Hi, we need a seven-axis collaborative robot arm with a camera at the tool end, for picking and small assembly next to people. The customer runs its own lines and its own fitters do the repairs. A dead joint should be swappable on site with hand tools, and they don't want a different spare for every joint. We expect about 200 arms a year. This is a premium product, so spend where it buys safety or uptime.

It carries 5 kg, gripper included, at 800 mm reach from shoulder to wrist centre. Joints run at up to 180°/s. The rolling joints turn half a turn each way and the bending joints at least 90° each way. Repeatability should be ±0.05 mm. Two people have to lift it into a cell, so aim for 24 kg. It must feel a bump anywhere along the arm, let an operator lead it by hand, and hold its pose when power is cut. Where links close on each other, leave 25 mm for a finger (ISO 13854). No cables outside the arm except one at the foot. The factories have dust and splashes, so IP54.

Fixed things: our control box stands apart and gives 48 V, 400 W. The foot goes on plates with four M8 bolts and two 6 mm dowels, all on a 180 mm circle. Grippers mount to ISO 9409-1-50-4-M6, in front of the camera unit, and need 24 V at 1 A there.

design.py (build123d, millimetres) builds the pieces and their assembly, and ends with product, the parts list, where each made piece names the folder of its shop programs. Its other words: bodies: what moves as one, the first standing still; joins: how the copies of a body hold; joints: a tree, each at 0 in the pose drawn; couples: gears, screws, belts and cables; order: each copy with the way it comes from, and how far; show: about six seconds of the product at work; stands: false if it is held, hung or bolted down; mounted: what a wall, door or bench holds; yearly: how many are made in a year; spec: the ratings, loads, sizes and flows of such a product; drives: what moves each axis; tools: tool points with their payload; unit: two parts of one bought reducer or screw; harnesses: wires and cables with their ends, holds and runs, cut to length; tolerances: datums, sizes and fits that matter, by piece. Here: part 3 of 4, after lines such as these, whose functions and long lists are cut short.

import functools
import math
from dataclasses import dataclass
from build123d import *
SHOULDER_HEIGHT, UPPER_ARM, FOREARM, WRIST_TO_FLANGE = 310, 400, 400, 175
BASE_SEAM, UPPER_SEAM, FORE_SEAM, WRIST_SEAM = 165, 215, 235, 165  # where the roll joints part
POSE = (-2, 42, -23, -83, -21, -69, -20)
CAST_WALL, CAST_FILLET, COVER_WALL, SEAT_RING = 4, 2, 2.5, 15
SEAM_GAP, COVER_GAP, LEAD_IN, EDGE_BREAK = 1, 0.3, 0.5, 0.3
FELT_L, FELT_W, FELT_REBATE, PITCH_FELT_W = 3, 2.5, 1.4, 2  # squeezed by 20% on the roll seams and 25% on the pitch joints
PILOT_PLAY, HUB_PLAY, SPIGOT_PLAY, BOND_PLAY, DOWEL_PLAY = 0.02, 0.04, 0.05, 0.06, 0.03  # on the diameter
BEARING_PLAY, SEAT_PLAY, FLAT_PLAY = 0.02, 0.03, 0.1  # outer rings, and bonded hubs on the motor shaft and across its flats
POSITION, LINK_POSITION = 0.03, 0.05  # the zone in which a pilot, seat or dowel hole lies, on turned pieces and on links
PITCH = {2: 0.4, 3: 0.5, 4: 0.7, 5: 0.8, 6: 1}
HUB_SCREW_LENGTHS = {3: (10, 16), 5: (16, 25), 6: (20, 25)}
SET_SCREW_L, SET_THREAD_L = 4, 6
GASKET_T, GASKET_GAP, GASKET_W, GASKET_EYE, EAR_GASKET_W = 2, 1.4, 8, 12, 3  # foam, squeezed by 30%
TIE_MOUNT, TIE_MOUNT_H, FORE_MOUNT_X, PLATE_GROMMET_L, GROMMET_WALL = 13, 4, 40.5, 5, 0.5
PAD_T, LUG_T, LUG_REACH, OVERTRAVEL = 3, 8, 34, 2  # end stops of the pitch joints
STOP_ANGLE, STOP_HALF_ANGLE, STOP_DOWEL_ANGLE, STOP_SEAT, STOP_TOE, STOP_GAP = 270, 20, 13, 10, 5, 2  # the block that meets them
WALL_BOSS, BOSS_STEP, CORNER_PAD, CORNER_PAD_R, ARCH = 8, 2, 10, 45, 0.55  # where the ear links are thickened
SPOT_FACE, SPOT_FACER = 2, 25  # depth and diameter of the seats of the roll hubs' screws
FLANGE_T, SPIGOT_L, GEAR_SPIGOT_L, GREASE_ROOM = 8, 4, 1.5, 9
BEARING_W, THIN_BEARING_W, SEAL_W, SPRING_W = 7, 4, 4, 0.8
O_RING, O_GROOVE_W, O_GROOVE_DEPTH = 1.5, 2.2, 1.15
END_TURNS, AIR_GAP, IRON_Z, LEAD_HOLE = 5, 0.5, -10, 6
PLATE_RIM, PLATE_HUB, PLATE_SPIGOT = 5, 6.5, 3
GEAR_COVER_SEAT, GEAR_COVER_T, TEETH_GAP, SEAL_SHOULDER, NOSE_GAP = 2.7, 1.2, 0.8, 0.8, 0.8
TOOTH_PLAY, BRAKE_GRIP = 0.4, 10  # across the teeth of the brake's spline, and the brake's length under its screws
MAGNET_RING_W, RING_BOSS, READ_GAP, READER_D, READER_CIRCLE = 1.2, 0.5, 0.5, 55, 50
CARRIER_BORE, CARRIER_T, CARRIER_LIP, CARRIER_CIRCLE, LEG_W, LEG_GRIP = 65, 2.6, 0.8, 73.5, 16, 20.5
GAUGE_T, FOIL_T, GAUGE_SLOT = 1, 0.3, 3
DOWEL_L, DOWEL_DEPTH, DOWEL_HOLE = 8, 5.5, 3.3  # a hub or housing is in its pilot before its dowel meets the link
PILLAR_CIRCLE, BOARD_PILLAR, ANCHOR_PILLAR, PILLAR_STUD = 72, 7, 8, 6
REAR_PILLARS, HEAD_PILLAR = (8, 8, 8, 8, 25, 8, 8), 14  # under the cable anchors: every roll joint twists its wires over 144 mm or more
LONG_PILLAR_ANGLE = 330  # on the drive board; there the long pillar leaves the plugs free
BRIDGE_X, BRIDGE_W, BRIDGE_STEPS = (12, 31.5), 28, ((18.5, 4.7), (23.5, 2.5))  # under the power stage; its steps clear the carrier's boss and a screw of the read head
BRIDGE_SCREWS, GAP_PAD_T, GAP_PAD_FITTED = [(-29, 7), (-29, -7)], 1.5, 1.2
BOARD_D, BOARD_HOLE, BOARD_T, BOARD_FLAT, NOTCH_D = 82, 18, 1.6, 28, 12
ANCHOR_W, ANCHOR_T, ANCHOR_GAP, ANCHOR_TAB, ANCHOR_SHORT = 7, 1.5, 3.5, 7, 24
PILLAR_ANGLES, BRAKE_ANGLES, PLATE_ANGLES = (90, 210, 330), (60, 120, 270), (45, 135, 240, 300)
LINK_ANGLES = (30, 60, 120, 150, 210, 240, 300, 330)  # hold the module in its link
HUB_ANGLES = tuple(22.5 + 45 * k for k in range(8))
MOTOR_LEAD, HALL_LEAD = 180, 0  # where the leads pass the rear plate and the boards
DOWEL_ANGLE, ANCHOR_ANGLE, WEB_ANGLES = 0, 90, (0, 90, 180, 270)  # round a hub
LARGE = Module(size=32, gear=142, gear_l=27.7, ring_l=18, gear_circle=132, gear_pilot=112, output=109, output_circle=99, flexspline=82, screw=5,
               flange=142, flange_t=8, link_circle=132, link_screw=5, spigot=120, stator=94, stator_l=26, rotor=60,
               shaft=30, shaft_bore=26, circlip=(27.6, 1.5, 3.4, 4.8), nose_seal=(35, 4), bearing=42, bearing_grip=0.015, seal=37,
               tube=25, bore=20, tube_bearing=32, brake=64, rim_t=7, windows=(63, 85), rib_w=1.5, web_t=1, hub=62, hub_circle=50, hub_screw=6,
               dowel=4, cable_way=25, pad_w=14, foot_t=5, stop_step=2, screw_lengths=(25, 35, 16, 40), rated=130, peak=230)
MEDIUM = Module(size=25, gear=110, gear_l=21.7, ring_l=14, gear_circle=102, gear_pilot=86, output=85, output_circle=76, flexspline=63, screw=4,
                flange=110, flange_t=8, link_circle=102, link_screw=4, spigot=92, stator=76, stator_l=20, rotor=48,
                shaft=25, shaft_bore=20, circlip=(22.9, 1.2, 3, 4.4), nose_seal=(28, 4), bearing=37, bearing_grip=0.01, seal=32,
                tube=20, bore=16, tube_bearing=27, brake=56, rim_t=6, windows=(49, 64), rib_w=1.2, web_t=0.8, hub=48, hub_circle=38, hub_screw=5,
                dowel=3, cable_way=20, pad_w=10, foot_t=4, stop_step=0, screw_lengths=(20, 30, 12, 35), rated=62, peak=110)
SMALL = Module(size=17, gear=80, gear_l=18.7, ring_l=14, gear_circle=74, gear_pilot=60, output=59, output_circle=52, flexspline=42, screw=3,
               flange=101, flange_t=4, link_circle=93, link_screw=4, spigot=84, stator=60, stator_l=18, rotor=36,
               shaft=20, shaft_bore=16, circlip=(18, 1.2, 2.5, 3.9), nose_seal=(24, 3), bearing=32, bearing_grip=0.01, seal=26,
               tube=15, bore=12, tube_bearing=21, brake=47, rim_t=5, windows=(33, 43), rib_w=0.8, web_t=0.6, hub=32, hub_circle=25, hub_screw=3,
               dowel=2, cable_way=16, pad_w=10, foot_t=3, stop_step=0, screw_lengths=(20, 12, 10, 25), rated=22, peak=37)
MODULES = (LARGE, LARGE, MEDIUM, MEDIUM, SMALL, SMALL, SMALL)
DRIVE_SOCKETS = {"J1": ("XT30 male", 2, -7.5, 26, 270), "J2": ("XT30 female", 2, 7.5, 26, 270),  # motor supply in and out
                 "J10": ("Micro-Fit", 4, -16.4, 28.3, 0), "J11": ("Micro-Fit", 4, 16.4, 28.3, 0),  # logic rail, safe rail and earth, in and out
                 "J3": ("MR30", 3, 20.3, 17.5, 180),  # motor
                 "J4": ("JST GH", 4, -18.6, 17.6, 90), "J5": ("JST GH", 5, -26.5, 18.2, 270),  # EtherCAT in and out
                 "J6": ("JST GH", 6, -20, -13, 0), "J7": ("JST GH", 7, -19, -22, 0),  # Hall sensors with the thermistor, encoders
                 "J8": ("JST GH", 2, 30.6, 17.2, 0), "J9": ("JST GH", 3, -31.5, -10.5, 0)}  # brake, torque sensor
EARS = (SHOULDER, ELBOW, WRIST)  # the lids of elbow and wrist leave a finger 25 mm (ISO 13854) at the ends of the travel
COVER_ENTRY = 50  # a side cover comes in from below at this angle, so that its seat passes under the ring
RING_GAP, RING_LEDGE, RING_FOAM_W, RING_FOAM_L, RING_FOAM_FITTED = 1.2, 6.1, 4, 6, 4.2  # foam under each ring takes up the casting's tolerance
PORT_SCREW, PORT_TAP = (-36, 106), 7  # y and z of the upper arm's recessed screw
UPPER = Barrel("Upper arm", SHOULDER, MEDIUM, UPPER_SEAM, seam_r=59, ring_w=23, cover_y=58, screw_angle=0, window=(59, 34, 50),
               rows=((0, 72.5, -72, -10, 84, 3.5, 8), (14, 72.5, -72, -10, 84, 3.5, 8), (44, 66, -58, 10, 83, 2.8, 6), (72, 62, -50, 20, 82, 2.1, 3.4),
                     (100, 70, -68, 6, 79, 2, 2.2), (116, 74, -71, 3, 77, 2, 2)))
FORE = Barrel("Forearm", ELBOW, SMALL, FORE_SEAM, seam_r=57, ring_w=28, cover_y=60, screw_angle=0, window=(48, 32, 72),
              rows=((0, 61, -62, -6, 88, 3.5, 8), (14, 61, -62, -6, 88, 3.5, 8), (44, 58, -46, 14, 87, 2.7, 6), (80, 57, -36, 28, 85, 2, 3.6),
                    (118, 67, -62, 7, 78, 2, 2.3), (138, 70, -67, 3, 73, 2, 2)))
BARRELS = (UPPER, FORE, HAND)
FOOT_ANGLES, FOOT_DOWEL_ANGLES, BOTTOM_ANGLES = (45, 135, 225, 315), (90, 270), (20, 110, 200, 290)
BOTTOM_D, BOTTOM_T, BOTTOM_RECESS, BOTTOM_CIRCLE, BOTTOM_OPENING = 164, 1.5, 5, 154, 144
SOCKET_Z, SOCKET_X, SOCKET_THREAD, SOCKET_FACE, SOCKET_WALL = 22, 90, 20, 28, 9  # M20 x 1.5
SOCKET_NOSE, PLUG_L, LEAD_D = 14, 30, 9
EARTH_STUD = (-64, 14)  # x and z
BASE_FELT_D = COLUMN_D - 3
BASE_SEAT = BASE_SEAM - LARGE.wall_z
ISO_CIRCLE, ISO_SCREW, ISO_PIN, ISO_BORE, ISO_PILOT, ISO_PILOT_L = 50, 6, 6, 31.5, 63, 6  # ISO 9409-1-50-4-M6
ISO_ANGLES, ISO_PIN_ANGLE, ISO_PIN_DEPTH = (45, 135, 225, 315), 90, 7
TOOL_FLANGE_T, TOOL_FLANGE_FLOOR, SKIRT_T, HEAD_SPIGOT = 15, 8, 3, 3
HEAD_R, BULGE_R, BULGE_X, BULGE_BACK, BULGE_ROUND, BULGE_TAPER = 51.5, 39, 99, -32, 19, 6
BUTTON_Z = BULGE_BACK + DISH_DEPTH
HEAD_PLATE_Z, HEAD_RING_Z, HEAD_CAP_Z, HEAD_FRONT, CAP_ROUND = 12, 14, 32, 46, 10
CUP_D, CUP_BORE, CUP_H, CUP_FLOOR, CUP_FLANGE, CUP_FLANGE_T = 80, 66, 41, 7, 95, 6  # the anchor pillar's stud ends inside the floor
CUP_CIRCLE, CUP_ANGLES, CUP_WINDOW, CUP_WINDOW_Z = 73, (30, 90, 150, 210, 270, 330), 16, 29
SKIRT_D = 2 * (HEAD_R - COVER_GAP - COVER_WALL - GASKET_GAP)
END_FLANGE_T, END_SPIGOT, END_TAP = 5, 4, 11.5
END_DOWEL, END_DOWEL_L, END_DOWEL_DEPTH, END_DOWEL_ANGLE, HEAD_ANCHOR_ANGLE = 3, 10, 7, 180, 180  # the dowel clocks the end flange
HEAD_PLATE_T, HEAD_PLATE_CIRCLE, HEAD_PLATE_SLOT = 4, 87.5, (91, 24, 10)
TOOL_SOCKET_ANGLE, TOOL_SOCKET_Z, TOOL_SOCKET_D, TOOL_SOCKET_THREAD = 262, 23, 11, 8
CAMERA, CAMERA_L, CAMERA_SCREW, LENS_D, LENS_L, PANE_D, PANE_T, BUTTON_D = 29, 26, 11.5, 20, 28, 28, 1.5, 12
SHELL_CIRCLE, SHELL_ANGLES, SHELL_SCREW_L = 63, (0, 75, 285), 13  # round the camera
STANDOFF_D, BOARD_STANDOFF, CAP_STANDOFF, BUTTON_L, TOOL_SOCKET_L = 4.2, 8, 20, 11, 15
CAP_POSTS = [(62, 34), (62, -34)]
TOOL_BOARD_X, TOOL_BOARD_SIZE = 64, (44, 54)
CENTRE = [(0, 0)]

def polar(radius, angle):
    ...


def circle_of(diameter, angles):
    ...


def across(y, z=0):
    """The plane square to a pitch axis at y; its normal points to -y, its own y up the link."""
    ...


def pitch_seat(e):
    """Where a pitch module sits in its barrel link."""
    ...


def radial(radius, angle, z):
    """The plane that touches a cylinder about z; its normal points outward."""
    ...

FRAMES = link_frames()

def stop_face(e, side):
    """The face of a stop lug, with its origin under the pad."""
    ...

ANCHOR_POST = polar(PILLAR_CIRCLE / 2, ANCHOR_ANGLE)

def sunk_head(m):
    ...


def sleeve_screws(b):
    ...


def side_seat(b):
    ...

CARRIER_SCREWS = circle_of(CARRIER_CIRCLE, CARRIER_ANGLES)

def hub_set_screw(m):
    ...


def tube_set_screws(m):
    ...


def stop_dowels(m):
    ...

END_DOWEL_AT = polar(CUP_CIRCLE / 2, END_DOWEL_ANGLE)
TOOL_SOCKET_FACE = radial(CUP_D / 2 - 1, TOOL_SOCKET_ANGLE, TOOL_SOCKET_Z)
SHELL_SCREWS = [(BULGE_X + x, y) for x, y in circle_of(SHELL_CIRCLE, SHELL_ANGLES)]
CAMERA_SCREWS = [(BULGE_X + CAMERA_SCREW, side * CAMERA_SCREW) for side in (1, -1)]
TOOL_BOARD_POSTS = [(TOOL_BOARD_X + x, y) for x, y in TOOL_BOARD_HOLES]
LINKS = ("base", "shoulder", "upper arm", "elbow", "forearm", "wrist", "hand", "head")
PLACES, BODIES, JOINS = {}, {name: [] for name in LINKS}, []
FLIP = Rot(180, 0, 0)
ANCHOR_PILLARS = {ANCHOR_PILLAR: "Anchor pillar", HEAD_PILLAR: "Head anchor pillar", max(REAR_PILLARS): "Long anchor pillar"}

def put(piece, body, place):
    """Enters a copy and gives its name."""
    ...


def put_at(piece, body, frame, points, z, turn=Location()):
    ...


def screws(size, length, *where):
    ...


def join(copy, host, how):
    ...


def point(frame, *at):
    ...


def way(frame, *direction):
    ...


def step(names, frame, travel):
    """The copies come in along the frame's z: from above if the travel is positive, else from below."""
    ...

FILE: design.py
class Joint:
    """One joint module in its place. Its case is on a barrel link or the base, its output on an ear link or the head."""

    def __init__(self, number):
        self.number, self.name, self.m, self.pitch = number, f"J{number}", MODULES[number - 1], number % 2 == 0
        if self.pitch:
            e = EARS[number // 2 - 1]
            self.case, self.case_frame = LINKS[number], FRAMES[number] * Location(pitch_seat(e))
            self.output, self.output_frame = LINKS[number - 1], FRAMES[number - 1] * Location(across(e.seat_y, e.height))
        else:
            seat = BARRELS[number // 2 - 1].seat_z if number > 1 else BASE_SEAT
            self.case, self.case_frame = LINKS[number - 1], FRAMES[number - 1] * Pos(0, 0, seat)
            self.output, self.output_frame = LINKS[number], self.case_frame * Rot(0, 0, POSE[number - 1])
        self.spinning = f"{self.name} rotor"
        self.group = {"group": f"{self.name} module", "steps": self.motor_steps() + self.gear_steps() + self.sensor_steps() + self.rear_steps()}

    def put(self, piece, body, z=0):
        return put(f"{piece} {self.m.size}", body, (self.output_frame if body == self.output else self.case_frame) * Pos(0, 0, z))

    def shaft_bearing(self, z):
        """Inner rings are pressed on. The front outer ring is bonded, since a warm aluminium seat lets a pressed one go; the rear one floats on the wave spring."""
        return [self.put("Shaft bearing outer ring", self.case, z), join(self.put("Shaft bearing inner ring", self.spinning, z), self.shaft, "press")]

    def motor_steps(self):
        m, f = self.m, self.case_frame
        housing, self.shaft = self.put("Module housing", self.case), self.put("Motor shaft", self.spinning)
        self.stator = join(self.put("Stator", self.case), housing, "glue")
        self.rotor = join(self.put("Rotor", self.spinning, IRON_Z - m.iron_l - 1), self.shaft, "glue")
        front, rear = self.shaft_bearing(-SPIGOT_L), self.shaft_bearing(m.rear_bearing_z)
        plate, grommets = self.put("Rear plate", self.case, m.rear_z), put_at("Lead grommet", self.case, f, circle_of(2 * m.lead_r, (MOTOR_LEAD, HALL_LEAD)), m.rear_z - PLATE_HUB)
        dowel = put(f"Dowel {m.size}", self.case, f * Pos(*m.case_dowel, DOWEL_DEPTH - DOWEL_L))
        join(front[0], housing, "glue")
        return [{"put": [housing]}, step(join(dowel, housing, "press"), f, 20), step(self.stator, f, -50),
                {"group": f"{self.name} shaft", "steps": [{"put": [self.shaft]}, step(self.rotor, f, -60), step(front, f, 50), step(rear, f, -40)]},
                step(f"@{self.name} shaft", f, -90), step(self.put("Wave spring", self.case, m.rear_bearing_z - SPRING_W), f, -40),
                step(plate, f, -40), step([join(grommet, plate, "press") for grommet in grommets], f, -20),
                step(screws(3, 10, self.case, f, circle_of(m.plate_circle, PLATE_ANGLES), m.rear_z - PLATE_RIM, FLIP), f, -30),
                step(join(self.put("Shaft seal", self.case, FLANGE_T + GEAR_SPIGOT_L - SEAL_W), housing, "press"), f, 40)]

    def beside_stop(self, circle, angles):
        """The screw places that a pitch joint's stop block leaves free."""
        taken = (STOP_ANGLE, *self.m.foot_angles) if self.pitch and circle == self.m.gear_circle else ()
        return circle_of(circle, [angle for angle in angles if angle not in taken])

    def foot_screws(self):
        m, f = self.m, self.case_frame
        return step(screws(m.screw, m.screw_lengths[3], self.case, f, circle_of(m.gear_circle, m.foot_angles), m.ring_z + m.foot_t), f, 60)

    def gear_steps(self):
        m, f = self.m, self.case_frame
        self.cam, self.spline = join(self.put("Wave generator", self.spinning), self.shaft, "glue"), self.put("Circular spline", self.output)
        cover = join(self.put("Gear cover", self.output), self.spline, "glue")
        lip = join(self.put("Nose seal", self.output, m.cover_z + SEAL_SHOULDER), cover, "press")
        steps = [step(self.put("O-ring", self.case, FLANGE_T - O_GROOVE_DEPTH / 2), f, 40),
                 step([self.put("Flexspline", self.case), self.put("Crossed roller outer ring", self.case), self.spline], f, 50),
                 step(screws(m.screw, m.screw_lengths[0], self.case, f, self.beside_stop(m.gear_circle, m.gear_angles), m.ring_z), f, 40),
                 step(self.cam, f, 40), step(join(self.put("Circlip", self.spinning, m.clip_z), self.shaft, "snap"), f, 20),
                 {"group": f"{self.name} gear cover", "steps": [{"put": [cover]}, step(lip, f, 20)]}, step(f"@{self.name} gear cover", f, 30)]
        if self.pitch:
            stop, dowels = self.put("Stop block", self.case, m.ring_z), put_at(f"Dowel {m.size}", self.case, f, stop_dowels(m), m.ring_z - DOWEL_L / 2)
            steps += [{"group": f"{self.name} stop", "steps": [{"put": [stop]}, step([join(dowel, stop, "press") for dowel in dowels], f, -20)]}, step(f"@{self.name} stop", f, 30),
                      step(screws(m.screw, m.screw_lengths[0] + STOP_SEAT, self.case, f, circle_of(m.gear_circle, [STOP_ANGLE]), m.ring_z + STOP_SEAT), f, 50)]
            if m.gear_circle != m.link_circle:
                steps.append(self.foot_screws())
        return steps

    def sensor_steps(self):
        m, f = self.m, self.output_frame
        sensor = self.put("Torque sensor", self.output)
        self.gauge = join(self.put("Strain gauge bridge", self.output), sensor, "glue")
        dowel = put(f"Dowel {m.size}", self.output, f * Pos(*polar(m.hub_circle / 2, DOWEL_ANGLE), m.face_z - DOWEL_DEPTH))
        return [step(self.put("Friction shim", self.output, m.gear_z), f, 30),
                {"group": f"{self.name} sensor", "steps": [{"put": [sensor]}, step(join(dowel, sensor, "press"), f, 20), step(self.gauge, f, 30)]}, step(f"@{self.name} sensor", f, 30),
                step(screws(m.screw, m.screw_lengths[2], self.output, f, circle_of(m.output_circle, HUB_ANGLES), m.rim_z), f, 30)]

    def encoder_group(self):
        """Carrier, bearing, tube, output ring and read head go in and come out as one, from the rear."""
        m, f = self.m, self.case_frame
        carrier, tube, self.reader = self.put("Encoder carrier", self.case), self.put("Cable tube", self.output), self.put("Encoder board", self.case, m.reader_z)
        bearing = [join(self.put("Tube bearing outer ring", self.case, m.tube_bearing_z), carrier, "glue"),
                   join(self.put("Tube bearing inner ring", self.output, m.tube_bearing_z), tube, "glue")]
        ring = join(self.put("Output encoder ring", self.output, m.output_ring_z), tube, "glue")
        back = f * Pos(0, 0, m.reader_z - CARRIER_T) * Rot(0, 180, 0)
        bridge = put("Heat bridge", self.case, back)
        return {"group": f"{self.name} encoder", "steps": [
            {"put": [tube]}, step(ring, f, -20), step(bearing, f, -20), step(carrier, f, -40), step(self.reader, f, 130),
            step(screws(2, 6, self.case, f, circle_of(READER_CIRCLE, PILLAR_ANGLES), m.reader_z + BOARD_T), f, 30),
            step(bridge, f, -20), step(screws(2, 6, self.case, f, BRIDGE_SCREWS, m.reader_z), f, 30),
            step(join(put("Gap pad", self.case, back * Pos(0, 0, BOARD_PILLAR - GAP_PAD_FITTED)), bridge, "glue"), f, -20)]}

    def rear_steps(self):
        m, f, posts, top = self.m, self.case_frame, circle_of(PILLAR_CIRCLE, PILLAR_ANGLES), self.m.board_z - BOARD_T
        self.brake, hub = self.put("Brake", self.case), self.put("Encoder hub", self.spinning)
        self.board = put(f"Drive board {m.size}", self.case, f * Pos(0, 0, m.board_z) * Rot(0, 180, 0))
        self.face = f * Pos(0, 0, top) * Rot(0, 180, 0)  # the drive board's top
        height = REAR_PILLARS[self.number - 1]
        angle = ANCHOR_ANGLE if height == ANCHOR_PILLAR else LONG_PILLAR_ANGLE
        self.anchor, self.rear, anchor_steps = anchor(self.case, self.face * Rot(0, 0, angle - ANCHOR_ANGLE), height)
        return [step(join(self.put("Brake hub", self.spinning), self.shaft, "glue"), f, -40), step([self.brake, self.put("Brake disc", self.spinning)], f, -40),
                step(screws(3, 16, self.case, f, circle_of(m.brake_circle, BRAKE_ANGLES), m.brake_z - BRAKE_GRIP, FLIP), f, -40),
                {"group": f"{self.name} hub", "steps": [{"put": [hub]}, step(join(self.put("Motor encoder ring", self.spinning, m.motor_ring_z), hub, "glue"), f, -30)]},
                step(f"@{self.name} hub", f, -30),
                self.encoder_group(), step(f"@{self.name} encoder", f, -130), step(screws(3, 25, self.case, f, CARRIER_SCREWS, m.rear_z - PLATE_RIM - LEG_GRIP, FLIP), f, -40),
                *set_screws(self.spinning, f, [hub_set_screw(m)], 30),  # between the carrier's legs, with a feeler gauge in the read gap
                *set_screws(self.output, self.output_frame, tube_set_screws(m), 30), step(self.put("Hub shim", self.output, m.face_z), f, 20),
                step(put_at("Board pillar", self.case, f, posts, m.reader_z - CARRIER_T, FLIP), f, -30), step(self.board, f, -30),
                step(screws(3, 6, self.case, self.face, circle_of(PILLAR_CIRCLE, [a for a in PILLAR_ANGLES if a != angle]), 0), f, -20), *anchor_steps]

    def into_link(self):
        m, f = self.m, self.case_frame
        shared = m.link_circle == m.gear_circle
        plain = screws(m.link_screw, m.screw_lengths[1], self.case, f, self.beside_stop(m.link_circle, LINK_ANGLES), m.ring_z if shared else m.flange_t)
        return [self.group, step(f"@{self.name} module", f, 160), step(plain, f, 60), *([self.foot_screws()] if self.pitch and shared else [])]

    def hub_screws(self, wall):
        """The longest that the hub's threads take."""
        m, seat = self.m, self.m.wall_z + wall
        length = max(n for n in HUB_SCREW_LENGTHS[m.hub_screw] if seat - n > max(m.gear_z, m.face_z - 3.5 * m.hub_screw))
        return step(screws(m.hub_screw, length, self.output, self.output_frame, circle_of(m.hub_circle, HUB_ANGLES), seat), self.output_frame, length + 4)

    def onto_ear(self, e):
        """The screws through an ear link's wall or floor into the hub, and the cable anchor over them."""
        boss = self.output_frame * Pos(0, 0, self.m.wall_z + (e.wall_t + WALL_BOSS if self.pitch else e.hub_t + SPOT_FACE))
        self.output_anchor, self.front, steps = anchor(self.output, boss, 0 if self.pitch else ANCHOR_PILLAR)
        return [self.hub_screws(e.wall_t + WALL_BOSS - sunk_head(self.m) if self.pitch else e.hub_t), *steps]


def set_screws(body, frame, planes, travel):
    return [step(put("Set screw, thread lock", body, seat), seat, travel) for seat in (frame * Location(plane.offset(SET_SCREW_L)) for plane in planes)]


def anchor(body, face, pillar, radius=PILLAR_CIRCLE / 2):
    """A cable anchor on a pillar of this height, or on a boss, over a face whose z is a joint's axis. Gives the copy, the frame of its underside and its steps."""
    post, seat = [polar(radius, ANCHOR_ANGLE)], face * Pos(0, 0, pillar)
    name = put("Cable anchor" if radius > ANCHOR_SHORT else "Short cable anchor", body, seat * Rot(0, 0, ANCHOR_ANGLE))
    steps = [step(put_at(ANCHOR_PILLARS[pillar], body, face, post, 0), face, 20)] if pillar else []
    return name, seat, [*steps, step(name, face, 20), step(screws(3, 6, body, seat, post, ANCHOR_T), face, 20)]


def cover_screws(body, seat, points):
    return step(screws(3, 8, body, seat, points, COVER_WALL), seat, 40)


JOINTS = [Joint(number) for number in range(1, 8)]
BASE = put("Base", "base", FRAMES[0])
SOCKET_FRAME = FRAMES[0] * Location(radial(SOCKET_X, 0, SOCKET_Z))
BASE_SOCKET = put("Base socket", "base", SOCKET_FRAME)
BASE_PLUG = join(put("Base plug", "base", SOCKET_FRAME), BASE_SOCKET, "press")  # a push-pull latch
BASE_EARTH = screws(4, 12, "base", FRAMES[0], [(EARTH_STUD[0], 0)], EARTH_STUD[1], FLIP)


def base_steps():
    return [{"put": [BASE]}, step(BASE_SOCKET, SOCKET_FRAME, 40), step(BASE_EARTH, FRAMES[0], -30), *JOINTS[0].into_link(),
            step(join(put("Base seal", "base", FRAMES[0] * Pos(0, 0, BASE_SEAM - SEAM_GAP - FELT_REBATE)), BASE, "glue"), FRAMES[0], 30)]


def tie_mount_seat(e):
    return across(e.face_y - CAST_WALL, e.tie_z)


FORE_MOUNT = FRAMES[4] * Location(across(FORE.cover_y - CAST_WALL, FORE.window[2])) * Pos(FORE_MOUNT_X, 0)


def forearm_mount_steps():
    """Behind the rim of the side window, half way between the two drive boards."""
    f = FRAMES[4]
    return [{"put": [join(put("Tie mount", "forearm", FORE_MOUNT), "Forearm link-1", "glue")], "path": [way(f, 0, -5, 0), way(f, -FORE_MOUNT_X, 0, 0), way(f, 0, 60, 0)]}]

def limb_steps(k):
    """An ear link on its roll joint; then the barrel link with its two modules, built aside, on the ear."""
    e, b, (roll, pitch, next_roll) = EARS[k], BARRELS[k], JOINTS[2 * k:2 * k + 3]
    (ear_body, body), (ef, bf) = LINKS[2 * k + 1:2 * k + 3], FRAMES[2 * k + 1:2 * k + 3]
    ear, sleeve, inner = put(f"{e.name} link", ear_body, ef), put(f"{b.name} sleeve", body, bf), ef * Location(across(e.face_y, e.height))
    ring, slant = join(put(f"{b.name} ring", body, bf), sleeve, "glue"), bf * Location(b.ring_plane)
    foam = join(put(f"{b.name} ring foam", body, slant * Pos(0, 0, RING_LEDGE - RING_FOAM_FITTED)), ring, "glue")
    barrel = [{"put": [put(f"{b.name} link", body, bf)]}, *(forearm_mount_steps() if b is FORE else []), *pitch.into_link(), *next_roll.into_link(),
              {"group": f"{body} sleeve", "steps": [{"put": [sleeve]}, step(ring, slant, -30), step(foam, slant, -30)]}, step(f"@{body} sleeve", bf, 160),
              *(cover_screws(body, bf * Location(plane), CENTRE) for plane in sleeve_screws(b)),
              step(join(put(f"{b.name} seal", body, bf * Pos(0, 0, b.seam - SEAM_GAP - FELT_REBATE)), sleeve, "glue"), bf, 30)]
    if b is UPPER:
        port = bf * Location(across(*PORT_SCREW))
        barrel.append(step(screws(3, 6, body, port, CENTRE, 0), port, 40))
    pads = [step(join(put(f"Stop pad {e.pitch.size}", ear_body, face), ear, "glue"), face, 8) for face in (ef * Location(stop_face(e, side)) for side in (1, -1))]
    mount = {"put": [join(put("Tie mount", ear_body, ef * Location(tie_mount_seat(e))), ear, "glue")], "path": [way(ef, 0, -10, 0), way(ef, 0, 0, 18), way(ef, 0, -60, 0)]}
    return [step(ear, ef, 40), *roll.onto_ear(e), mount, *pads,
            step(join(put(f"{e.name} seal", ear_body, inner * Pos(0, 0, CAST_WALL - FELT_L)), ear, "glue"), inner, -20),
            step(put(f"{e.name} lid", ear_body, ef), inner, -140), cover_screws(ear_body, ef * Pos(0, 0, e.lid_z), e.lid_screws),
            {"group": body, "steps": barrel}, step(f"@{body}", inner, -200), *pitch.onto_ear(e)]


def head_steps():
    f, j, plate_top = FRAMES[7], JOINTS[6], HEAD_PLATE_Z + HEAD_PLATE_T
    flange, plate, shell = put("Tool flange", "head", f), put("Head plate", "head", f * Pos(0, 0, HEAD_PLATE_Z)), put("Head shell", "head", f)
    posts = put_at("Board standoff", "head", f, TOOL_BOARD_POSTS, HEAD_PLATE_Z) + put_at("Cap standoff", "head", f, CAP_POSTS, HEAD_PLATE_Z)
    j.output_anchor, j.front, anchor_steps = anchor("head", f * Pos(0, 0, CUP_FLOOR) * Rot(0, 0, HEAD_ANCHOR_ANGLE - ANCHOR_ANGLE), HEAD_PILLAR, ANCHOR_SHORT)
    grommet = put("Plate grommet", "head", f * Pos(*HEAD_PLATE_SLOT[:2], HEAD_PLATE_Z - LEAD_IN))
    head = [{"put": [plate]}, step([join(part, plate, "press") for part in (*posts, grommet)], f, -30), step(put("Camera", "head", f * Pos(BULGE_X, 0, HEAD_PLATE_Z)), f, -40),
            step(screws(3, 8, "head", f, CAMERA_SCREWS, plate_top), f, 40), step(put("Head body", "head", f), f, -50),
            step(screws(3, 10, "head", f, circle_of(HEAD_PLATE_CIRCLE, ISO_ANGLES), plate_top), f, 40),
            {"group": "shell", "steps": [{"put": [shell]}, step(put("Guide button", "head", f * Pos(BULGE_X, 0, BUTTON_Z) * FLIP), f, -30),
                                         step(put("Button nut", "head", f * Pos(BULGE_X, 0, BUTTON_Z + COVER_WALL)), f, 50)]},
            step("@shell", f, -60), step(put_at("Shell screw", "head", f, SHELL_SCREWS, plate_top), f, 40),
            step(put("Tool board", "head", f * Pos(TOOL_BOARD_X, 0, HEAD_PLATE_Z + BOARD_STANDOFF)), f, 40),
            step(screws(3, 6, "head", f, TOOL_BOARD_POSTS, HEAD_PLATE_Z + BOARD_STANDOFF + BOARD_T), f, 40)]
    pin = put("Flange dowel", "head", f * Pos(*polar(ISO_CIRCLE / 2, ISO_PIN_ANGLE), -ISO_PIN_DEPTH))
    return [step(flange, f, 30), j.hub_screws(TOOL_FLANGE_FLOOR), step(join(pin, flange, "press"), f, 20),
            step(join(put("Skirt seal", "head", f * Pos(0, 0, WRIST_SEAM - WRIST_TO_FLANGE)), flange, "glue"), f, 30), {"group": "head", "steps": head}, step("@head", f, 80),
            step(screws(ISO_SCREW, 20, "head", f, circle_of(ISO_CIRCLE, ISO_ANGLES), CUP_FLOOR), f, 60), *anchor_steps,
            step(put("Head ring", "head", f), f, 50), step(put("Tool socket", "head", f * Location(TOOL_SOCKET_FACE)), f * Location(TOOL_SOCKET_FACE), 30)]


def closing_steps():
    """The covers go on once the wires are plugged."""
    f, cap = FRAMES[7], put("Head cap", "head", FRAMES[7])
    steps = [step(join(put("End flange dowel", "head", f * Pos(*END_DOWEL_AT, CUP_H - END_DOWEL_DEPTH)), "Head body-1", "press"), f, 20),
             step(put("End flange", "head", f * Pos(0, 0, CUP_H)), f, 30), step(screws(3, 8, "head", f, circle_of(CUP_CIRCLE, CUP_ANGLES), CUP_H + END_FLANGE_T - 3), f, 30),
             step(join(put("Cap seal", "head", f * Pos(0, 0, CUP_H - LEAD_IN - SKIRT_T)), "Head body-1", "glue"), f, 30),
             step(cap, f, 40), cover_screws("head", f * Pos(0, 0, HEAD_PLATE_Z + CAP_STANDOFF), CAP_POSTS),
             step(join(put("Camera window", "head", f * Pos(BULGE_X, 0, HEAD_FRONT - PANE_T)), cap, "glue"), f, 20)]
    for k, (e, b) in enumerate(zip(EARS, BARRELS)):
        (ear_body, body), (ef, bf) = LINKS[2 * k + 1:2 * k + 3], FRAMES[2 * k + 1:2 * k + 3]
        seat, ear_seat = bf * Location(side_seat(b)), ef * Location(across(e.cover_y, e.height))
        steps += [step(join(put(f"{e.name} gasket", ear_body, ear_seat), f"{e.name} link-1", "glue"), ear_seat, 40),
                  {"put": [put(f"{e.name} cover", ear_body, ef)], "path": [way(ef, 0, 0, 4), way(ef, 0, -40, 0)]},
                  cover_screws(ear_body, ear_seat, e.cover_screws),
                  {"group": f"{body} cover", "steps": [{"put": [put(f"{b.name} cover", body, bf)]}, step(put(f"{b.name} gasket", body, seat), seat, -40)]},
                  step(f"@{body} cover", seat * Rot(COVER_ENTRY, 0, 0), 80),
                  cover_screws(body, seat, b.cover_screws)]
    return steps + [step(put("Bottom plate", "base", FRAMES[0] * Pos(0, 0, BOTTOM_RECESS - BOTTOM_T)), FRAMES[0], -30),
                    step(screws(3, 8, "base", FRAMES[0], circle_of(BOTTOM_CIRCLE, BOTTOM_ANGLES), BOTTOM_RECESS - BOTTOM_T, FLIP), FRAMES[0], -30),
                    step(BASE_PLUG, SOCKET_FRAME, 40)]


# Lids, the head's ring, sockets and the bottom plate are bedded on non-setting sealant, which is left undrawn
ORDER = base_steps() + limb_steps(0) + limb_steps(1) + limb_steps(2) + head_steps() + closing_steps()


# ================================================================ wiring
# Supply: 48 V, 8.3 A (400 W) without end and 20 A for a second, from the control box by way of the base socket, on three rails:
#   +48V feeds the motors, behind the box's 10 A breaker and its contactor; the braking chopper lies on the arm's side of that contactor.
#   LOGIC (fused at 2 A) feeds controllers, encoders and tool, and stays on at an emergency stop, so that no turn is lost.
#   SAFE (fused at 2 A) feeds only the brake coils and gate drivers. The safety relays cut it: torque goes and all seven brakes fall in, at any speed.
#   With SAFE on and +48V off, the box's release key lifts one brake at a time, and the joint is moved by hand.
# The controller holds the tool to 2 m/s, the stretched and loaded arm to 4 rad/s2, and the sum of the joints' powers to the supply's.
# Rails, earth and EtherCAT run from drive board to drive board (in at J1, J10 and J4, out at J2, J11 and J5), in one wire size throughout.
# Each drive board makes 3.3 V, 1 A, and serves its joint's motor (J3), Hall sensors and thermistor (J6), encoders (J7), brake (J8) and torque sensor (J9).
# The tool board makes 24 V, 1.2 A, and serves the tool socket (J3: 1 A, on either output or shared), the camera (J4) and the guide button (J5).
SUPPLY_AMPS = 8.3
# Nets by pin, with colour, AWG and amps
SUPPLY = {"GND": ("black", 16, SUPPLY_AMPS), "+48V": ("red", 16, SUPPLY_AMPS)}
RAILS = {"LOGIC": ("orange", 22, 1.1), "PE": ("green-yellow", 18, 0), "SAFE": ("violet", 22, 1.1)}
BUS = {"TX": ("yellow", "orange"), "RX": ("white", "blue")}
GAUGE = {"+3V3": "red", "GND": "black", "TORQUE_DATA": "green"}
HALL = {"+3V3": "red", "GND": "black", "HALL_A": "yellow", "HALL_B": "green", "HALL_C": "blue", "WINDING": "white"}
ENCODER = {"+3V3": "red", "GND": "black", "ENC_A": "yellow", "ENC_B": "green", "ENC_Z": "blue", "SSI_CLOCK": "white", "SSI_DATA": "grey"}
MOTOR_WIRES = {LARGE: (16, 11.3), MEDIUM: (20, 5.7), SMALL: (22, 2.3)}  # AWG, and rms amps at rated torque: 0.15 N m an amp, 39 V peak at full speed
TIE_Z, BESIDE_TRUNK, LEAD_END, PAIR_D = -2.5, 3.8, 185, 1.6
GAUGE_PLUG_X, GAUGE_PLUG_Z = 17, 5  # where a torque lead's plug lies, beside the front anchor
# Free lengths of each harness, run by run
TAILS_OUT, TAILS_IN, EARTH_TAIL, GAUGE_TAIL = (46, 55, 48, 52), (46, 55, 40, 52), 60, 50
LENGTHS = {"motor": (95,), "Hall": (90,), "brake": (75,), "encoder": (70,),
           **{f"J{number} torque lead": (length, GAUGE_TAIL) for number, length in enumerate((28, 19, 27, 17, 22, 15, 38), 1)},
           "Base": (29, 65, 60, 50, 115), "Shoulder": (*TAILS_OUT, 155, GAUGE_TAIL, 65, 133, *TAILS_IN, 144, GAUGE_TAIL, EARTH_TAIL),
           "Elbow": (*TAILS_OUT, 144, GAUGE_TAIL, 85, 135, *TAILS_IN, 129, GAUGE_TAIL, EARTH_TAIL),
           "Wrist": (38, 46, 55, 50, 145, GAUGE_TAIL, 100, 117, *TAILS_IN, 119, GAUGE_TAIL, EARTH_TAIL),
           "Upper arm supply": (140,), "Upper arm rails": (145,), "Upper arm bus": (150,),
           "Forearm supply": (120, 75), "Forearm rails": (120, 70), "Forearm bus": (130, 75),
           "Hand supply": (100,), "Hand rails": (100,), "Hand bus": (125,),
           "Head": (*TAILS_OUT[1:], 145, GAUGE_TAIL, 49, 32, 40), "Tool socket": (100,), "Camera": (80,), "Guide button": (90,)}
HARNESSES = []


def wire(net, start, end, colour, gauge, amps):
    return [net, start, end, f"AWG{gauge} PTFE flex {colour}", amps]


def wires(nets, start, end, gauge=28, amps=0.1):
    return [wire(net, f"{start}.{pin}", f"{end}.{pin}", colour, gauge, amps) for pin, (net, colour) in enumerate(nets.items(), 1)]


def power_wires(nets, start, end, skip=0):
    return [wire(net, f"{start}.{pin + skip}", f"{end}.{pin}", *size) for pin, (net, size) in enumerate(nets.items(), 1)]


def twisted_pairs(start, end, nets="B_{own}{pole}>A_{other}{pole}", pins=((1, 3), (3, 1))):
    """The two pairs of an Ethernet link; pins gives each pair's first pin at the start and at the end."""
    return [{"kind": "twisted pair AWG28 PTFE torsion robot cable, 100 ohm", "d": PAIR_D, "from": start, "to": end,
             "cores": [[nets.format(own=own, other=other, pole=pole), str(first + k), str(last + k), BUS[own][k], 0.1] for k, pole in enumerate("PN")]}
            for own, other, (first, last) in zip(BUS, reversed(BUS), pins)]


def plug(board, ref, threaded=False, **more):
    """Plugs pass the cable tubes. A lead that is threaded through a small hole gets its housing afterwards."""
    label = {"keyed": "labelled IN and OUT; both have the same pins"} if ref in ("J10", "J11") else {}
    return {"board": board, "ref": ref, "fitted_in_place": threaded, **label, **more}


def lead(copy, frame, at, out, pitch=0.8):
    return {"on": copy, "by": "lead", "at": point(frame, *at), "out": way(frame, *out), "row": way(frame, 0, 1, 0), "pitch": pitch}


def tie(copy, face, after, aside=0):
    return {"tie": copy, "at": point(face, aside, 0, TIE_Z), "along": way(face, 0, 0, 1), "after": after}


def mount_tie(body, seat, aside=0, after=None):
    mount = next(copy for copy in BODIES[body] if copy.startswith("Tie mount"))
    return {"tie": mount, "at": point(seat, aside, 0, TIE_MOUNT_H + 3), "along": way(seat, 0, 1, 0), "after": after or mount}


def run(start, end, *frames_and_points, **more):
    """A run from an end or hold to the next; each point counts in the frame that was named before it."""
    points = []
    for item in frames_and_points:
        if isinstance(item, Location):
            frame = item
        else:
            points.append(point(frame, *item))
    return {"via": [start, 0, *points, end], **more}


def harness(name, after, ends, runs, all_wires=(), holds=None, kind=None, pairs=()):
    for one, length in zip(runs, LENGTHS.get(kind or name, ())):
        one["via"][1] = length
    HARNESSES.append({"name": name, "after": after, "ends": ends, "holds": holds or {}, "runs": runs, "wires": list(all_wires), "cables": list(pairs)})


def arch(ref, x, y):
    """The top of the bow that a lead makes from x, y on a drive board to one of its sockets."""
    kind, _, socket_x, socket_y, _ = DRIVE_SOCKETS[ref]
    return (x + 2 * socket_x) / 3, (y + 2 * socket_y) / 3, 15 if kind == "JST GH" else 26


def module_leads(j):
    """Motor and Hall leads pass the rear plate; all four rise through the notches of carrier and board."""
    m, notch, (gauge, amps) = j.m, BOARD_D / 2 - 2, MOTOR_WIRES[j.m]
    winding, plate, brake, reader = (m.board_z - BOARD_T - z for z in (m.rear_z + 1, m.brake_z - 2, m.brake_end_z + 4, m.reader_z + BOARD_T))
    for name, ref, source, points, nets in (
            ("motor", "J3", lead(j.stator, j.face, (m.lead_r, 0, winding), (0, 0, 1), 1.7), [(m.lead_r, 0, plate), (notch, -1.5, reader - 1), (notch, -1.5, 4)],
             wires({"PHASE_A": "brown", "PHASE_B": "black", "PHASE_C": "grey"}, "unit", "board", gauge, amps)),
            ("Hall", "J6", lead(j.stator, j.face, (-m.lead_r, 0, winding), (0, 0, 1)), [(-m.lead_r, 0, plate), (-notch, 2.5, reader - 3), (-notch, 2, 3)], wires(HALL, "unit", "board")),
            ("brake", "J8", lead(j.brake, j.face, (*polar(m.brake / 2, 30), brake), (1, 0, 0.5)), [(notch + 1, 3, reader), (notch + 1, 3, 3)],
             wires({"VBRAKE": "red", "BRAKE": "blue"}, "unit", "board", amps=0.13)),
            ("encoder", "J7", lead(j.reader, j.face, (1 - READER_D / 2, -2, reader), (-1, 0, -0.6)), [(-notch, -2, reader + 3), (-notch, -2, 3)], wires(ENCODER, "unit", "board"))):
        harness(f"{j.name} {name} lead", j.board, {"unit": source, "board": plug(j.board, ref, source["on"] == j.stator)}, [run("unit", "board", j.face, *points, arch(ref, *points[-1][:2]))], nets, kind=name)


def gauge_side(j):
    """The side of the front anchor on which the torque lead and its plug lie."""
    return 1 if j.output == "head" else -1


def gauge_plug(j, out, mates):
    return {"by": "PicoBlade 3", "body": j.output, "at": point(j.front, gauge_side(j) * GAUGE_PLUG_X, 0, GAUGE_PLUG_Z), "out": way(j.front, 0, out, 0),
            "row": way(j.front, 1, 0, 0), "mates": mates, "after": j.output_anchor}


def torque_lead(j, trunk):
    """The gauges' short lead turns with them: it is tied to the front anchor and plugs into the trunk, which alone crosses the joint."""
    m, side = j.m, gauge_side(j)
    ends = {"unit": lead(j.gauge, j.output_frame, (-m.bore / 2, 0, m.rib_z + FOIL_T + GAUGE_T / 2), (1, 0, 2)), "plug": gauge_plug(j, 1, f"{trunk}.gauge{j.number}")}
    runs = [run("unit", "tie", cover="twisted"), run("tie", "plug", j.front, (side * 6, 4, 7), (side * 10, 18, GAUGE_PLUG_Z), cover="twisted")]
    harness(f"{j.name} torque lead", j.output_anchor, ends, runs, wires(GAUGE, "unit", "plug"), {"tie": tie(j.output_anchor, j.front, j.output_anchor, side * BESIDE_TRUNK)})


PORTS = {"supply_in": "J1", "rails_in": "J10", "bus_in": "J4", "supply_out": "J2", "rails_out": "J11", "bus_out": "J5"}


def through_joint(j, *ports):
    """Ends, ties, runs and the torque sensor's wires, from a drive board through the cable tube.
    A harness goes in with the module that it leaves, and is threaded through the next."""
    rear, front, torque, gauge = (f"{name}{j.number}" for name in ("rear", "front", "torque", "gauge"))
    refs, side, after = {name: PORTS[name] for name in ports} | {torque: "J9"}, gauge_side(j), j.anchor if "bus_out" in ports else j.output_anchor
    return ({name: plug(j.board, ref, after=after) for name, ref in refs.items()} | {gauge: gauge_plug(j, -1, f"{j.name} torque lead.plug")},
            {rear: tie(j.anchor, j.rear, after), front: tie(j.output_anchor, j.front, j.output_anchor)},
            [*(run(rear, name, j.rear, (0, 0, 3), j.face, arch(ref, 0, 0)) for name, ref in refs.items()), run(rear, front),
             run(front, gauge, j.front, (side * 3, -3, 6), (side * 10, -18, GAUGE_PLUG_Z))], wires(GAUGE, gauge, torque))


def limb_harnesses(k):
    e, b, ear, (roll, pitch, next_roll) = EARS[k], BARRELS[k], FRAMES[2 * k + 1], JOINTS[2 * k:2 * k + 3]
    low_ends, low_ties, low_runs, low_gauge = through_joint(roll, "supply_out", "rails_out", "bus_out")
    high_ends, high_ties, high_runs, high_gauge = through_joint(pitch, "supply_in", "rails_in", "bus_in")
    mount = mount_tie(roll.output, ear * Location(tie_mount_seat(e)))
    up_the_ear = [run(f"front{roll.number}", "ear", ear, (0, -10, e.hub_t + 20), (0, e.face_y - CAST_WALL / 2, e.lid_z - 12), cover="braid"),
                  run("ear", f"front{pitch.number}", ear, (0, e.face_y - 24, e.tie_z + 15), (0, e.cover_y - 3, e.window[2] - 16), (0, e.cover_y - 14, e.height - 14), cover="braid")]
    # An ear link holds no board, so the earth calls at a lug on its cable anchor.
    floor, top = roll.front, ANCHOR_T
    lug = {"on": roll.output_anchor, "by": "ring M3", "at": point(floor, *ANCHOR_POST, top), "out": way(floor, 1, -1, 0), "row": way(floor, 0, 0, 1), "after": roll.output_anchor}
    supply, rails, bus = power_wires(SUPPLY, "supply_out", "supply_in"), power_wires(RAILS, "rails_out", "rails_in"), twisted_pairs("bus_out", "bus_in")
    logic, (net, start, end, *size), safe = rails
    harness(e.name, roll.anchor, low_ends | high_ends | {"earth": lug}, [*low_runs, *up_the_ear, *high_runs, run(f"front{roll.number}", "earth", floor, (6, 0, top + 5), (20, 8, top + 2))],
            [*supply, logic, safe, [net, start, "earth.1", *size], [net, "earth.1", end, *size], *low_gauge, *high_gauge], {**low_ties, "ear": mount, **high_ties}, pairs=bus)
    for j in (roll, pitch):
        torque_lead(j, e.name)
    for name, lower, upper, aside, its_wires, pairs in (("supply", [(10, 12, 27), (10, -24, 22)], (-6, 37, 28), 0, supply, ()),
                                                        ("rails", [(20, 12, 25), (20, -22, 22)], (-16, 38, 26), BESIDE_TRUNK, rails, ()),
                                                        ("bus", [(-20, 5, 20), (-4, -28, 16)], (-22, 30, 28), -BESIDE_TRUNK, (), bus)):
        start, end, after = f"{name}_out", f"{name}_in", f"@{next_roll.name} module"
        runs, holds = [run(start, end, pitch.face, *lower, next_roll.face, upper)], {}
        if b is FORE:
            runs, holds = [run(start, "mount", pitch.face, *lower), run("mount", end, next_roll.face, upper)], {"mount": mount_tie(pitch.case, FORE_MOUNT, aside, after)}
        harness(f"{b.name} {name}", after, {start: plug(pitch.board, PORTS[start]), end: plug(next_roll.board, PORTS[end])}, runs, its_wires, holds, pairs=pairs)


def base_harnesses():
    f, j, inside = FRAMES[0], JOINTS[0], SOCKET_X - SOCKET_WALL
    ends = {"socket": lead(BASE_SOCKET, f, (inside, 0, SOCKET_Z), (-1, 0, 0), 1.8), **{name: plug(j.board, PORTS[name]) for name in ("supply_in", "rails_in", "bus_in")},
            "earth": {"on": BASE, "by": "ring M4", "at": point(f, EARTH_STUD[0], 0, EARTH_STUD[1]), "out": way(f, 1, 0, 0), "row": way(f, 0, 0, -1)}}
    runs = [run("socket", "fork"), run("fork", "supply_in", f, (18, 18, 15)), run("fork", "rails_in", f, (28, 22, 18)), run("fork", "bus_in", f, (28, 10, 26)),
            run("fork", "earth", f, (0, -12, 14))]
    power = [*power_wires(SUPPLY, "socket", "supply_in"), *power_wires(RAILS, "socket", "rails_in", skip=2), wire("PE", "socket.6", "earth.1", "green-yellow", 16, 0)]
    harness("Base", "@J1 module", ends, runs, power, {"fork": {"at": point(f, inside - 28, 0, SOCKET_Z), "along": way(f, 1, 0, 0)}},
            pairs=twisted_pairs("socket", "bus_in", "A_{other}{pole}", ((7, 3), (9, 1))))
    HARNESSES.append({"name": "Robot cable", "runs": [["plug", 68, "box"]], "cables": [{"kind": "screened hybrid robot cable", "d": LEAD_D, "from": "plug", "to": "box", "amps": SUPPLY_AMPS}],
                      "ends": {"plug": {"on": BASE_SOCKET, "drawn": BASE_PLUG, "by": "push-pull 10", "amps": 16, "at": point(SOCKET_FRAME, 0, 0, PLUG_L), "out": way(f, 1, 0, 0)},
                               "box": {"by": "open", "at": point(f, LEAD_END, 0, LEAD_D / 2), "out": way(f, -1, 0, 0.3)}}})


def head_harnesses():
    f, j, board, bow = FRAMES[7], JOINTS[6], "Tool board-1", HEAD_FRONT - 8
    ends, holds, runs, gauge = through_joint(j, "rails_out", "bus_out")
    runs += [run("front7", "fork", f, (10, 0, CUP_WINDOW_Z - 4)), run("fork", "rails_in", f, (55, 8, bow + 1)), run("fork", "bus_in", f, (62, 2, bow))]
    power = [wire("LOGIC", "rails_out.1", "rails_in.1", "orange", 22, 0.7), wire("PE", "rails_out.2", "rails_in.2", "green-yellow", 22, 0),
             wire("GND", "rails_out.4", "rails_in.3", "black", 22, 0.7)]
    harness("Head", j.anchor, ends | {"rails_in": plug(board, "J1", after=j.output_anchor), "bus_in": plug(board, "J2", after=j.output_anchor)}, runs, power + gauge,
            holds | {"fork": {"at": point(f, CUP_D / 2, 0, CUP_WINDOW_Z + 2), "along": way(f, 1, 0, 0.2)}}, pairs=twisted_pairs("bus_out", "bus_in"))
    torque_lead(j, "Head")
    tool = {"VTOOL": "brown", "GND": "blue", "OUT1": "black", "OUT2": "grey", "IN1": "white", "IN2": "green"}
    harness("Tool socket", "Tool socket-1", {"unit": lead("Tool socket-1", f * Location(TOOL_SOCKET_FACE), (0, 0, -6), (0, 0, -1), 0.9), "board": plug(board, "J3", True)},
            [run("unit", "board", f, (8, -12, 26), (CUP_D / 2 - 3, -4, CUP_WINDOW_Z), (54, -15, bow - 1))], wires(tool, "unit", "board", 26, 1))
    x, y = HEAD_PLATE_SLOT[:2]
    harness("Camera", board, {"unit": lead("Camera-1", f, (BULGE_X - CAMERA / 2, 6, -6), (-1, 0, 0)), "board": plug(board, "J4", True)},
            [run("unit", "board", f, (80, 17, -2), (x, y - 1.5, HEAD_PLATE_Z), (x, y - 4, 28), (85, 12, bow - 1))], wires({"VCAMERA": "red", "GND": "black"}, "unit", "board", amps=0.13),
            pairs=twisted_pairs("unit", "board", "C_{other}{pole}", ((3, 5), (5, 3))))
    harness("Guide button", board, {"unit": lead("Guide button-1", f, (BULGE_X, 0, BUTTON_Z + BUTTON_L), (0, 0, 1), 2), "board": plug(board, "J5")},
            [run("unit", "board", f, (BULGE_X, 16, -17), (x + 1, y + 2, HEAD_PLATE_Z), (x, y + 1, 28), (85, 23, bow - 3))], wires({"BUTTON": "white", "GND": "black"}, "unit", "board"))


for joint in JOINTS:
    module_leads(joint)
base_harnesses()
for limb in range(3):
    limb_harnesses(limb)
head_harnesses()


# ================================================================ what each piece is
WHITE, BLUE = "#f2f1f2 paint", "#1b1a55 paint"


def made(material, finish, *names):
    return {name: {"folder": name.lower().replace(" ", "_"), "material": material, "finish": finish} for name in names}


def bought(what, material, finish, grams, **more):
    return {"bought": what, "material": material, "finish": finish, "grams": round(grams, 1), **more}


def thread(size, at, start, end, male=False, pitch=None):
    return {"male": male, "d": size, "pitch": pitch or PITCH[size], "from": [*at, start], "to": [*at, end]}


def seal(size, width=FELT_W):
    return bought(f"oiled felt sealing strip {FELT_L} x {width}, laid to a ring of {size:g} mm", "felt", "dark grey felt", size / 100)


def foam_strip(size):
    return bought(f"self-adhesive EPDM foam strip {SKIRT_T} x {GASKET_T}, laid round {size:g} mm", "foam", "black rubber", 0.3)


def grommet(hole):
    return bought(f"sleeve grommet for a {hole} mm hole", "silicone", "black rubber", hole / 60)


def module_pieces(m, gear_grams, motor, motor_grams, brake, brake_grams, bearing, thin_bearing):
    gear = f"strain wave reducer size {m.size}, 100:1, flat hollow-shaft unit with crossed roller bearing"
    motor, brake = f"frameless servo motor {m.stator} mm with Hall sensors, 48 V, {motor}, 3000 rpm", f"spring-applied brake {brake} N m, 48 V 6 W"
    bearing, thin_bearing = f"ball bearing {bearing}-2RS C3 {m.shaft}x{m.bearing}x{BEARING_W}", f"ball bearing {thin_bearing}-2RS {m.tube}x{m.tube_bearing}x{THIN_BEARING_W}"
    taps = [thread(m.screw, p, m.gear_z, m.gear_z - 2 * m.screw - 1) for p in circle_of(m.output_circle, HUB_ANGLES)]
    parts = {
        "Flexspline": bought(gear, "steel", "steel", 0.14 * gear_grams),
        "Crossed roller outer ring": bought(gear, "steel", "blackened steel", 0.34 * gear_grams),
        "Circular spline": bought(gear, "steel", "steel", 0.36 * gear_grams, threads=taps),
        "Wave generator": bought(gear, "steel", "steel", 0.16 * gear_grams),
        "Stator": bought(motor, "steel", "copper", 0.68 * motor_grams),
        "Rotor": bought(motor, "steel", "blackened steel", 0.32 * motor_grams),
        "Brake": bought(brake, "steel", "zinc steel", 0.88 * brake_grams),
        "Brake disc": bought(brake, "steel", "blackened steel", 0.05 * brake_grams),
        "Brake hub": bought(brake, "steel", "steel", 0.07 * brake_grams),
        "Shaft bearing outer ring": bought(bearing, "steel", "steel", 0.6 * m.shaft),
        "Shaft bearing inner ring": bought(bearing, "steel", "steel", 0.3 * m.shaft),
        "Tube bearing outer ring": bought(thin_bearing, "steel", "steel", 0.18 * m.tube),
        "Tube bearing inner ring": bought(thin_bearing, "steel", "steel", 0.1 * m.tube),
        "Wave spring": bought(f"wave spring washer for a {m.bearing} mm bearing, free height 2", "spring steel", "blackened steel", 1),
        "Shaft seal": bought(f"radial shaft seal {m.shaft}x{m.seal}x{SEAL_W}, FKM", "rubber FKM", "brown rubber", 3),
        "Nose seal": bought(f"radial shaft seal {m.nose}x{m.nose_seal[0]}x{m.nose_seal[1]}, FKM", "rubber FKM", "brown rubber", m.nose / 10),
        "Circlip": bought(f"circlip DIN 471 {m.cam_seat}x{m.circlip[1]}", "spring steel", "blackened steel", m.cam_seat * m.circlip[1] / 15, flexible=True),
        "O-ring": {"bought": f"ORING {m.o_ring}x{O_RING}"},
        "Friction shim": bought(f"diamond-coated friction shim for gear size {m.size}", "steel", "steel", m.size / 6),
        "Strain gauge bridge": bought("four shear gauge pairs as two full bridges, on a rigid-flex converter with serial output, 3.3 V", "FR4", "orange plastic", 3),
        "Motor encoder ring": bought("magnet ring of the incremental motor encoder", "steel", "blackened steel", m.shaft / 5),
        "Output encoder ring": bought("magnet ring of the 19-bit absolute output encoder", "steel", "blackened steel", m.shaft / 5),
        "Encoder board": bought("two-sided encoder read head, incremental and 19-bit absolute, 3.3 V", "FR4", "green plastic", 7),
        "Hub shim": bought(f"diamond-coated friction shim for a {m.hub} mm hub", "steel", "steel", m.hub ** 2 / 1600),
        "Stop pad": bought(f"polyurethane pad {m.pad_w} x {m.pad_l:g} x {PAD_T}, 95 Shore A, self-adhesive", "TPU", "black rubber", m.pad_w * m.pad_l / 280),
        "Dowel": {"bought": f"ISO2338 {m.dowel}x{DOWEL_L}"},
    }
    sized = lambda *names: [f"{name} {m.size}" for name in names]
    return {**made("aluminium 6061-T6", "aluminium", *sized("Module housing", "Rear plate", "Cable tube", "Encoder hub", "Encoder carrier", "Gear cover")),
            **made("aluminium 7075-T6", "aluminium", *sized("Stop block", "Torque sensor")),
            **made("alloy steel 42CrMo4", "steel", *sized("Motor shaft")),
            **made("FR4", "green plastic", *sized("Drive board")),
            **dict(zip(sized(*parts), parts.values()))}


def pillar(length):
    return bought(f"hexagon pillar M3x{length}, male and female", "brass", "brass", 0.4 + length / 7,
                  threads=[thread(3, (0, 0), 0, -PILLAR_STUD, male=True), thread(3, (0, 0), length, length - PILLAR_STUD)])


PIECES = {
    **made("aluminium A356", WHITE, "Base", *(f"{link.name} link" for link in EARS + BARRELS)),  # heat treated to T6 before machining
    **made("PA12", WHITE, *(f"{e.name} {part}" for e in EARS for part in ("cover", "lid")), *(f"{b.name} sleeve" for b in BARRELS), "Head shell", "Head cap"),
    **made("PA12", BLUE, *(f"{b.name} {part}" for b in BARRELS for part in ("cover", "ring")), "Head ring"),
    **made("foam", "white rubber", *(f"{link.name} gasket" for link in EARS + BARRELS)),  # closed-cell EPDM, self-adhesive on the ears
    **made("aluminium 6061-T6", "aluminium", "Tool flange", "Head body", "Head plate", "End flange", "Heat bridge"),
    **made("aluminium 5052-H32", "aluminium", "Bottom plate", "Cable anchor", "Short cable anchor"),
    **made("FR4", "green plastic", "Tool board"),
    **module_pieces(LARGE, 1870, "1.7 N m rated, 4.5 peak", 620, 2, 220, 6806, 6705),
    **module_pieces(MEDIUM, 910, "0.85 N m rated, 2.2 peak", 290, 1, 160, 6805, 6704),
    **module_pieces(SMALL, 480, "0.35 N m rated, 1 peak", 160, 0.4, 100, 6804, 6702),
    **{name: {"bought": "ISO4762 " + name.split()[1].rstrip(",")} for name in PLACES if name.startswith("Screw")},
    **{f"{e.name} seal": seal(e.mouth, PITCH_FELT_W) for e in EARS},
    **{f"{b.name} seal": seal(b.felt_d) for b in BARRELS},
    "Base seal": seal(BASE_FELT_D),
    "Skirt seal": foam_strip(SKIRT_D),
    "Cap seal": foam_strip(CUP_D),
    **{f"{b.name} ring foam": bought(f"self-adhesive EPDM foam strip {RING_FOAM_W} x {RING_FOAM_L}, laid inside a ring of {2 * b.ring_r} mm", "foam", "black rubber", 1.2)
       for b in BARRELS},
    "Set screw, thread lock": {"bought": f"ISO4026 M3x{SET_SCREW_L}"},
    "Board pillar": pillar(BOARD_PILLAR),
    **{name: pillar(length) for length, name in ANCHOR_PILLARS.items()},
    "Gap pad": bought(f"insulating thermal gap pad {BRIDGE_X[1] - BRIDGE_X[0]} x {BRIDGE_W} x {GAP_PAD_T}, 3 W/mK, self-adhesive", "silicone", "grey rubber", 2.3),
    "Tie mount": bought(f"cable tie mount {TIE_MOUNT} x {TIE_MOUNT}, self-adhesive", "PA6", "white plastic", 0.4),
    "Base socket": bought("hybrid panel socket, 6 power contacts 16 A and 4 Ethernet contacts, M20 x 1.5", "brass", "chrome", 30,
                          threads=[thread(SOCKET_THREAD, (0, 0), 0, -SOCKET_WALL, male=True, pitch=1.5)]),
    "Base plug": bought("overmoulded push-pull plug of the robot cable", "PVC", "black plastic", 20),
    "Tool socket": bought("M8 panel socket, 8 pins", "brass", "black plastic", 8, threads=[thread(TOOL_SOCKET_THREAD, (0, 0), 0, -6, male=True, pitch=1)]),
    "Camera": bought("smart camera 29 x 29 with lens, 24 V 3 W", "aluminium", "black paint", 60,
                     threads=[thread(3, (x - BULGE_X, y), 0, -PILLAR_STUD) for x, y in CAMERA_SCREWS]),
    "Camera window": bought(f"glass disc {PANE_D} x {PANE_T}", "glass", "clear", 2.3),
    "Guide button": bought(f"sealed push button {BUTTON_D} mm", "PC", "grey plastic", 3, threads=[thread(BUTTON_D, (0, 0), 0, -BUTTON_L, male=True, pitch=0.75)]),
    "Button nut": bought(f"panel nut M{BUTTON_D} x 0.75", "brass", "chrome", 1, threads=[thread(BUTTON_D, (0, 0), 0, 2, pitch=0.75)]),
    "Lead grommet": grommet(LEAD_HOLE),
    "Plate grommet": grommet(HEAD_PLATE_SLOT[2]),
    "Board standoff": {"bought": f"STANDOFF M3x{BOARD_STANDOFF}"},
    "Cap standoff": {"bought": f"STANDOFF M3x{CAP_STANDOFF}"},
    "Shell screw": {"bought": f"TAPPING 2.9x{SHELL_SCREW_L}"},
    "End flange dowel": {"bought": f"ISO2338 {END_DOWEL}x{END_DOWEL_L}"},
    "Flange dowel": {"bought": f"ISO2338 {ISO_PIN}x12"},
}


def spot(diameter, z, plane=Plane.XY):
    """A point on a turned face, clear of its holes."""
    return list(plane.from_local_coords((*polar(diameter / 2, 97), z)))

def fit(diameter, z, size, plane=Plane.XY, position=POSITION, **more):
    return {"at": spot(diameter, z, plane), "size": size, "position": position, **more}


def length_to(diameter, z, place=0.05):
    return {"at": spot(diameter, z), "place": place}


def pin_hole(at, z, diameter, size, plane=Plane.XY, position=POSITION):
    return {"at": list(plane.from_local_coords((*at, z))), "d": diameter, "size": size, "position": position}


def drawing(face, pilot, *features):
    """Datum A is the face on which the piece seats, datum B its pilot."""
    return {"general": "ISO 2768-mK", "datums": [face, pilot["at"]], "features": [pilot, *features]}


def module_tolerances(m):
    """The seats that centre the wave generator, the seals and the encoder rings; the lengths that give the wave spring its room and the encoders their gaps."""
    seat, journal, foot, tube = m.bearing + BEARING_PLAY, m.shaft + m.bearing_grip, m.rear_z - PLATE_RIM, m.tube_body - PILOT_PLAY
    drawings = {
        "Module housing": drawing(spot(m.gear_circle, FLANGE_T), fit(m.gear_pilot - PILOT_PLAY, FLANGE_T + LEAD_IN, "js6"), fit(seat, 0, "JS6"), fit(m.stator, m.rear_z + 2, "H6"),
                                  fit(m.seal, FLANGE_T - 1, "H8"), fit(m.spigot - SPIGOT_PLAY, -2, "js6"), pin_hole(m.case_dowel, 2, m.dowel, "JS7"),
                                  length_to(m.bearing - 2, BEARING_W - SPIGOT_L), length_to(m.plate_circle, m.rear_z), length_to(m.link_circle, 0)),
        "Rear plate": drawing(spot(m.plate - 3, 0), fit(m.stator - PILOT_PLAY, 1, "js6"), fit(seat, 0, "JS6"), fit(CARRIER_BORE - PILOT_PLAY, -PLATE_RIM - 0.6, "js6"),
                              length_to(m.bearing - 2, PLATE_SPIGOT - BEARING_W - SPRING_W), length_to(m.plate - 3, -PLATE_RIM), length_to(m.bearing, -PLATE_HUB)),
        "Motor shaft": drawing(spot(m.shaft + 1.5, -SPIGOT_L), fit(journal, 0, "js5"), fit(journal, m.rear_bearing_z + 3, "js5"), fit(m.cam_seat - SEAT_PLAY, m.cam_z, "js6"),
                               fit(m.shaft - SEAT_PLAY, m.brake_end_z, "js6"), fit(m.rotor_seat - BOND_PLAY, IRON_Z - 3, "js7"),
                               fit(m.shaft - BOND_PLAY, FLANGE_T, "js7", ra=0.4), fit(m.nose - BOND_PLAY, m.nose_z - 2, "js7", ra=0.4),
                               length_to(m.shaft + 1.5, m.rear_bearing_z + BEARING_W), length_to(m.shaft - 0.5, m.cam_hub_z), length_to(m.cam_seat - 0.5, m.groove_z),
                               length_to(m.shaft_bore + 0.5, m.nose_z, 0.1)),
        "Gear cover": drawing(spot(m.flexspline + 1, m.cover_z), fit(m.sensor_pilot - HUB_PLAY, m.cover_z + 0.6, "js7"), fit(m.nose_seal[0], m.nose_z - 2, "H8")),
        "Encoder hub": drawing(spot(m.shaft + 5, m.motor_ring_z + MAGNET_RING_W), fit(m.shaft, m.brake_end_z, "JS7"), fit(m.motor_ring[0] - PILOT_PLAY, m.motor_ring_z + 0.6, "js7")),
        "Encoder carrier": drawing(spot(CARRIER_BORE + 3, foot), fit(CARRIER_BORE, foot - 1, "H7"), fit(m.tube_bearing + BEARING_PLAY, m.tube_bearing_z + 2, "JS7"),
                                   length_to(READER_CIRCLE - 5, m.reader_z), length_to(m.tube_bearing - 1, m.tube_bearing_z)),
        "Cable tube": drawing(spot(m.tube + 1, m.output_ring_z), fit(m.tube - BEARING_PLAY, m.tube_bearing_z + 2, "js6", position=0.04),
                              fit(tube, m.rim_z - 1, "js6", position=0.04), length_to(m.bore + 1.7, m.face_z - LEAD_IN, 0.1)),
        "Torque sensor": drawing(spot(m.output - 3, m.sensor_z), fit(m.sensor_pilot - PILOT_PLAY, m.sensor_z - LEAD_IN, "js6"), fit(m.tube_body, m.rim_z, "H7"),
                                 fit(m.hub - HUB_PLAY, m.face_z - 1, "js6"), pin_hole(polar(m.hub_circle / 2, DOWEL_ANGLE), m.face_z - 2, m.dowel, "JS7"),
                                 length_to(m.hub_circle, m.face_z))}
    return {f"{name} {m.size}": sheet for name, sheet in drawings.items()}


def seat_fits(m, plane):
    return fit(m.spigot, -2, "H7", plane, LINK_POSITION), pin_hole(m.case_dowel, -2, m.dowel + DOWEL_PLAY, "H7", plane, LINK_POSITION)
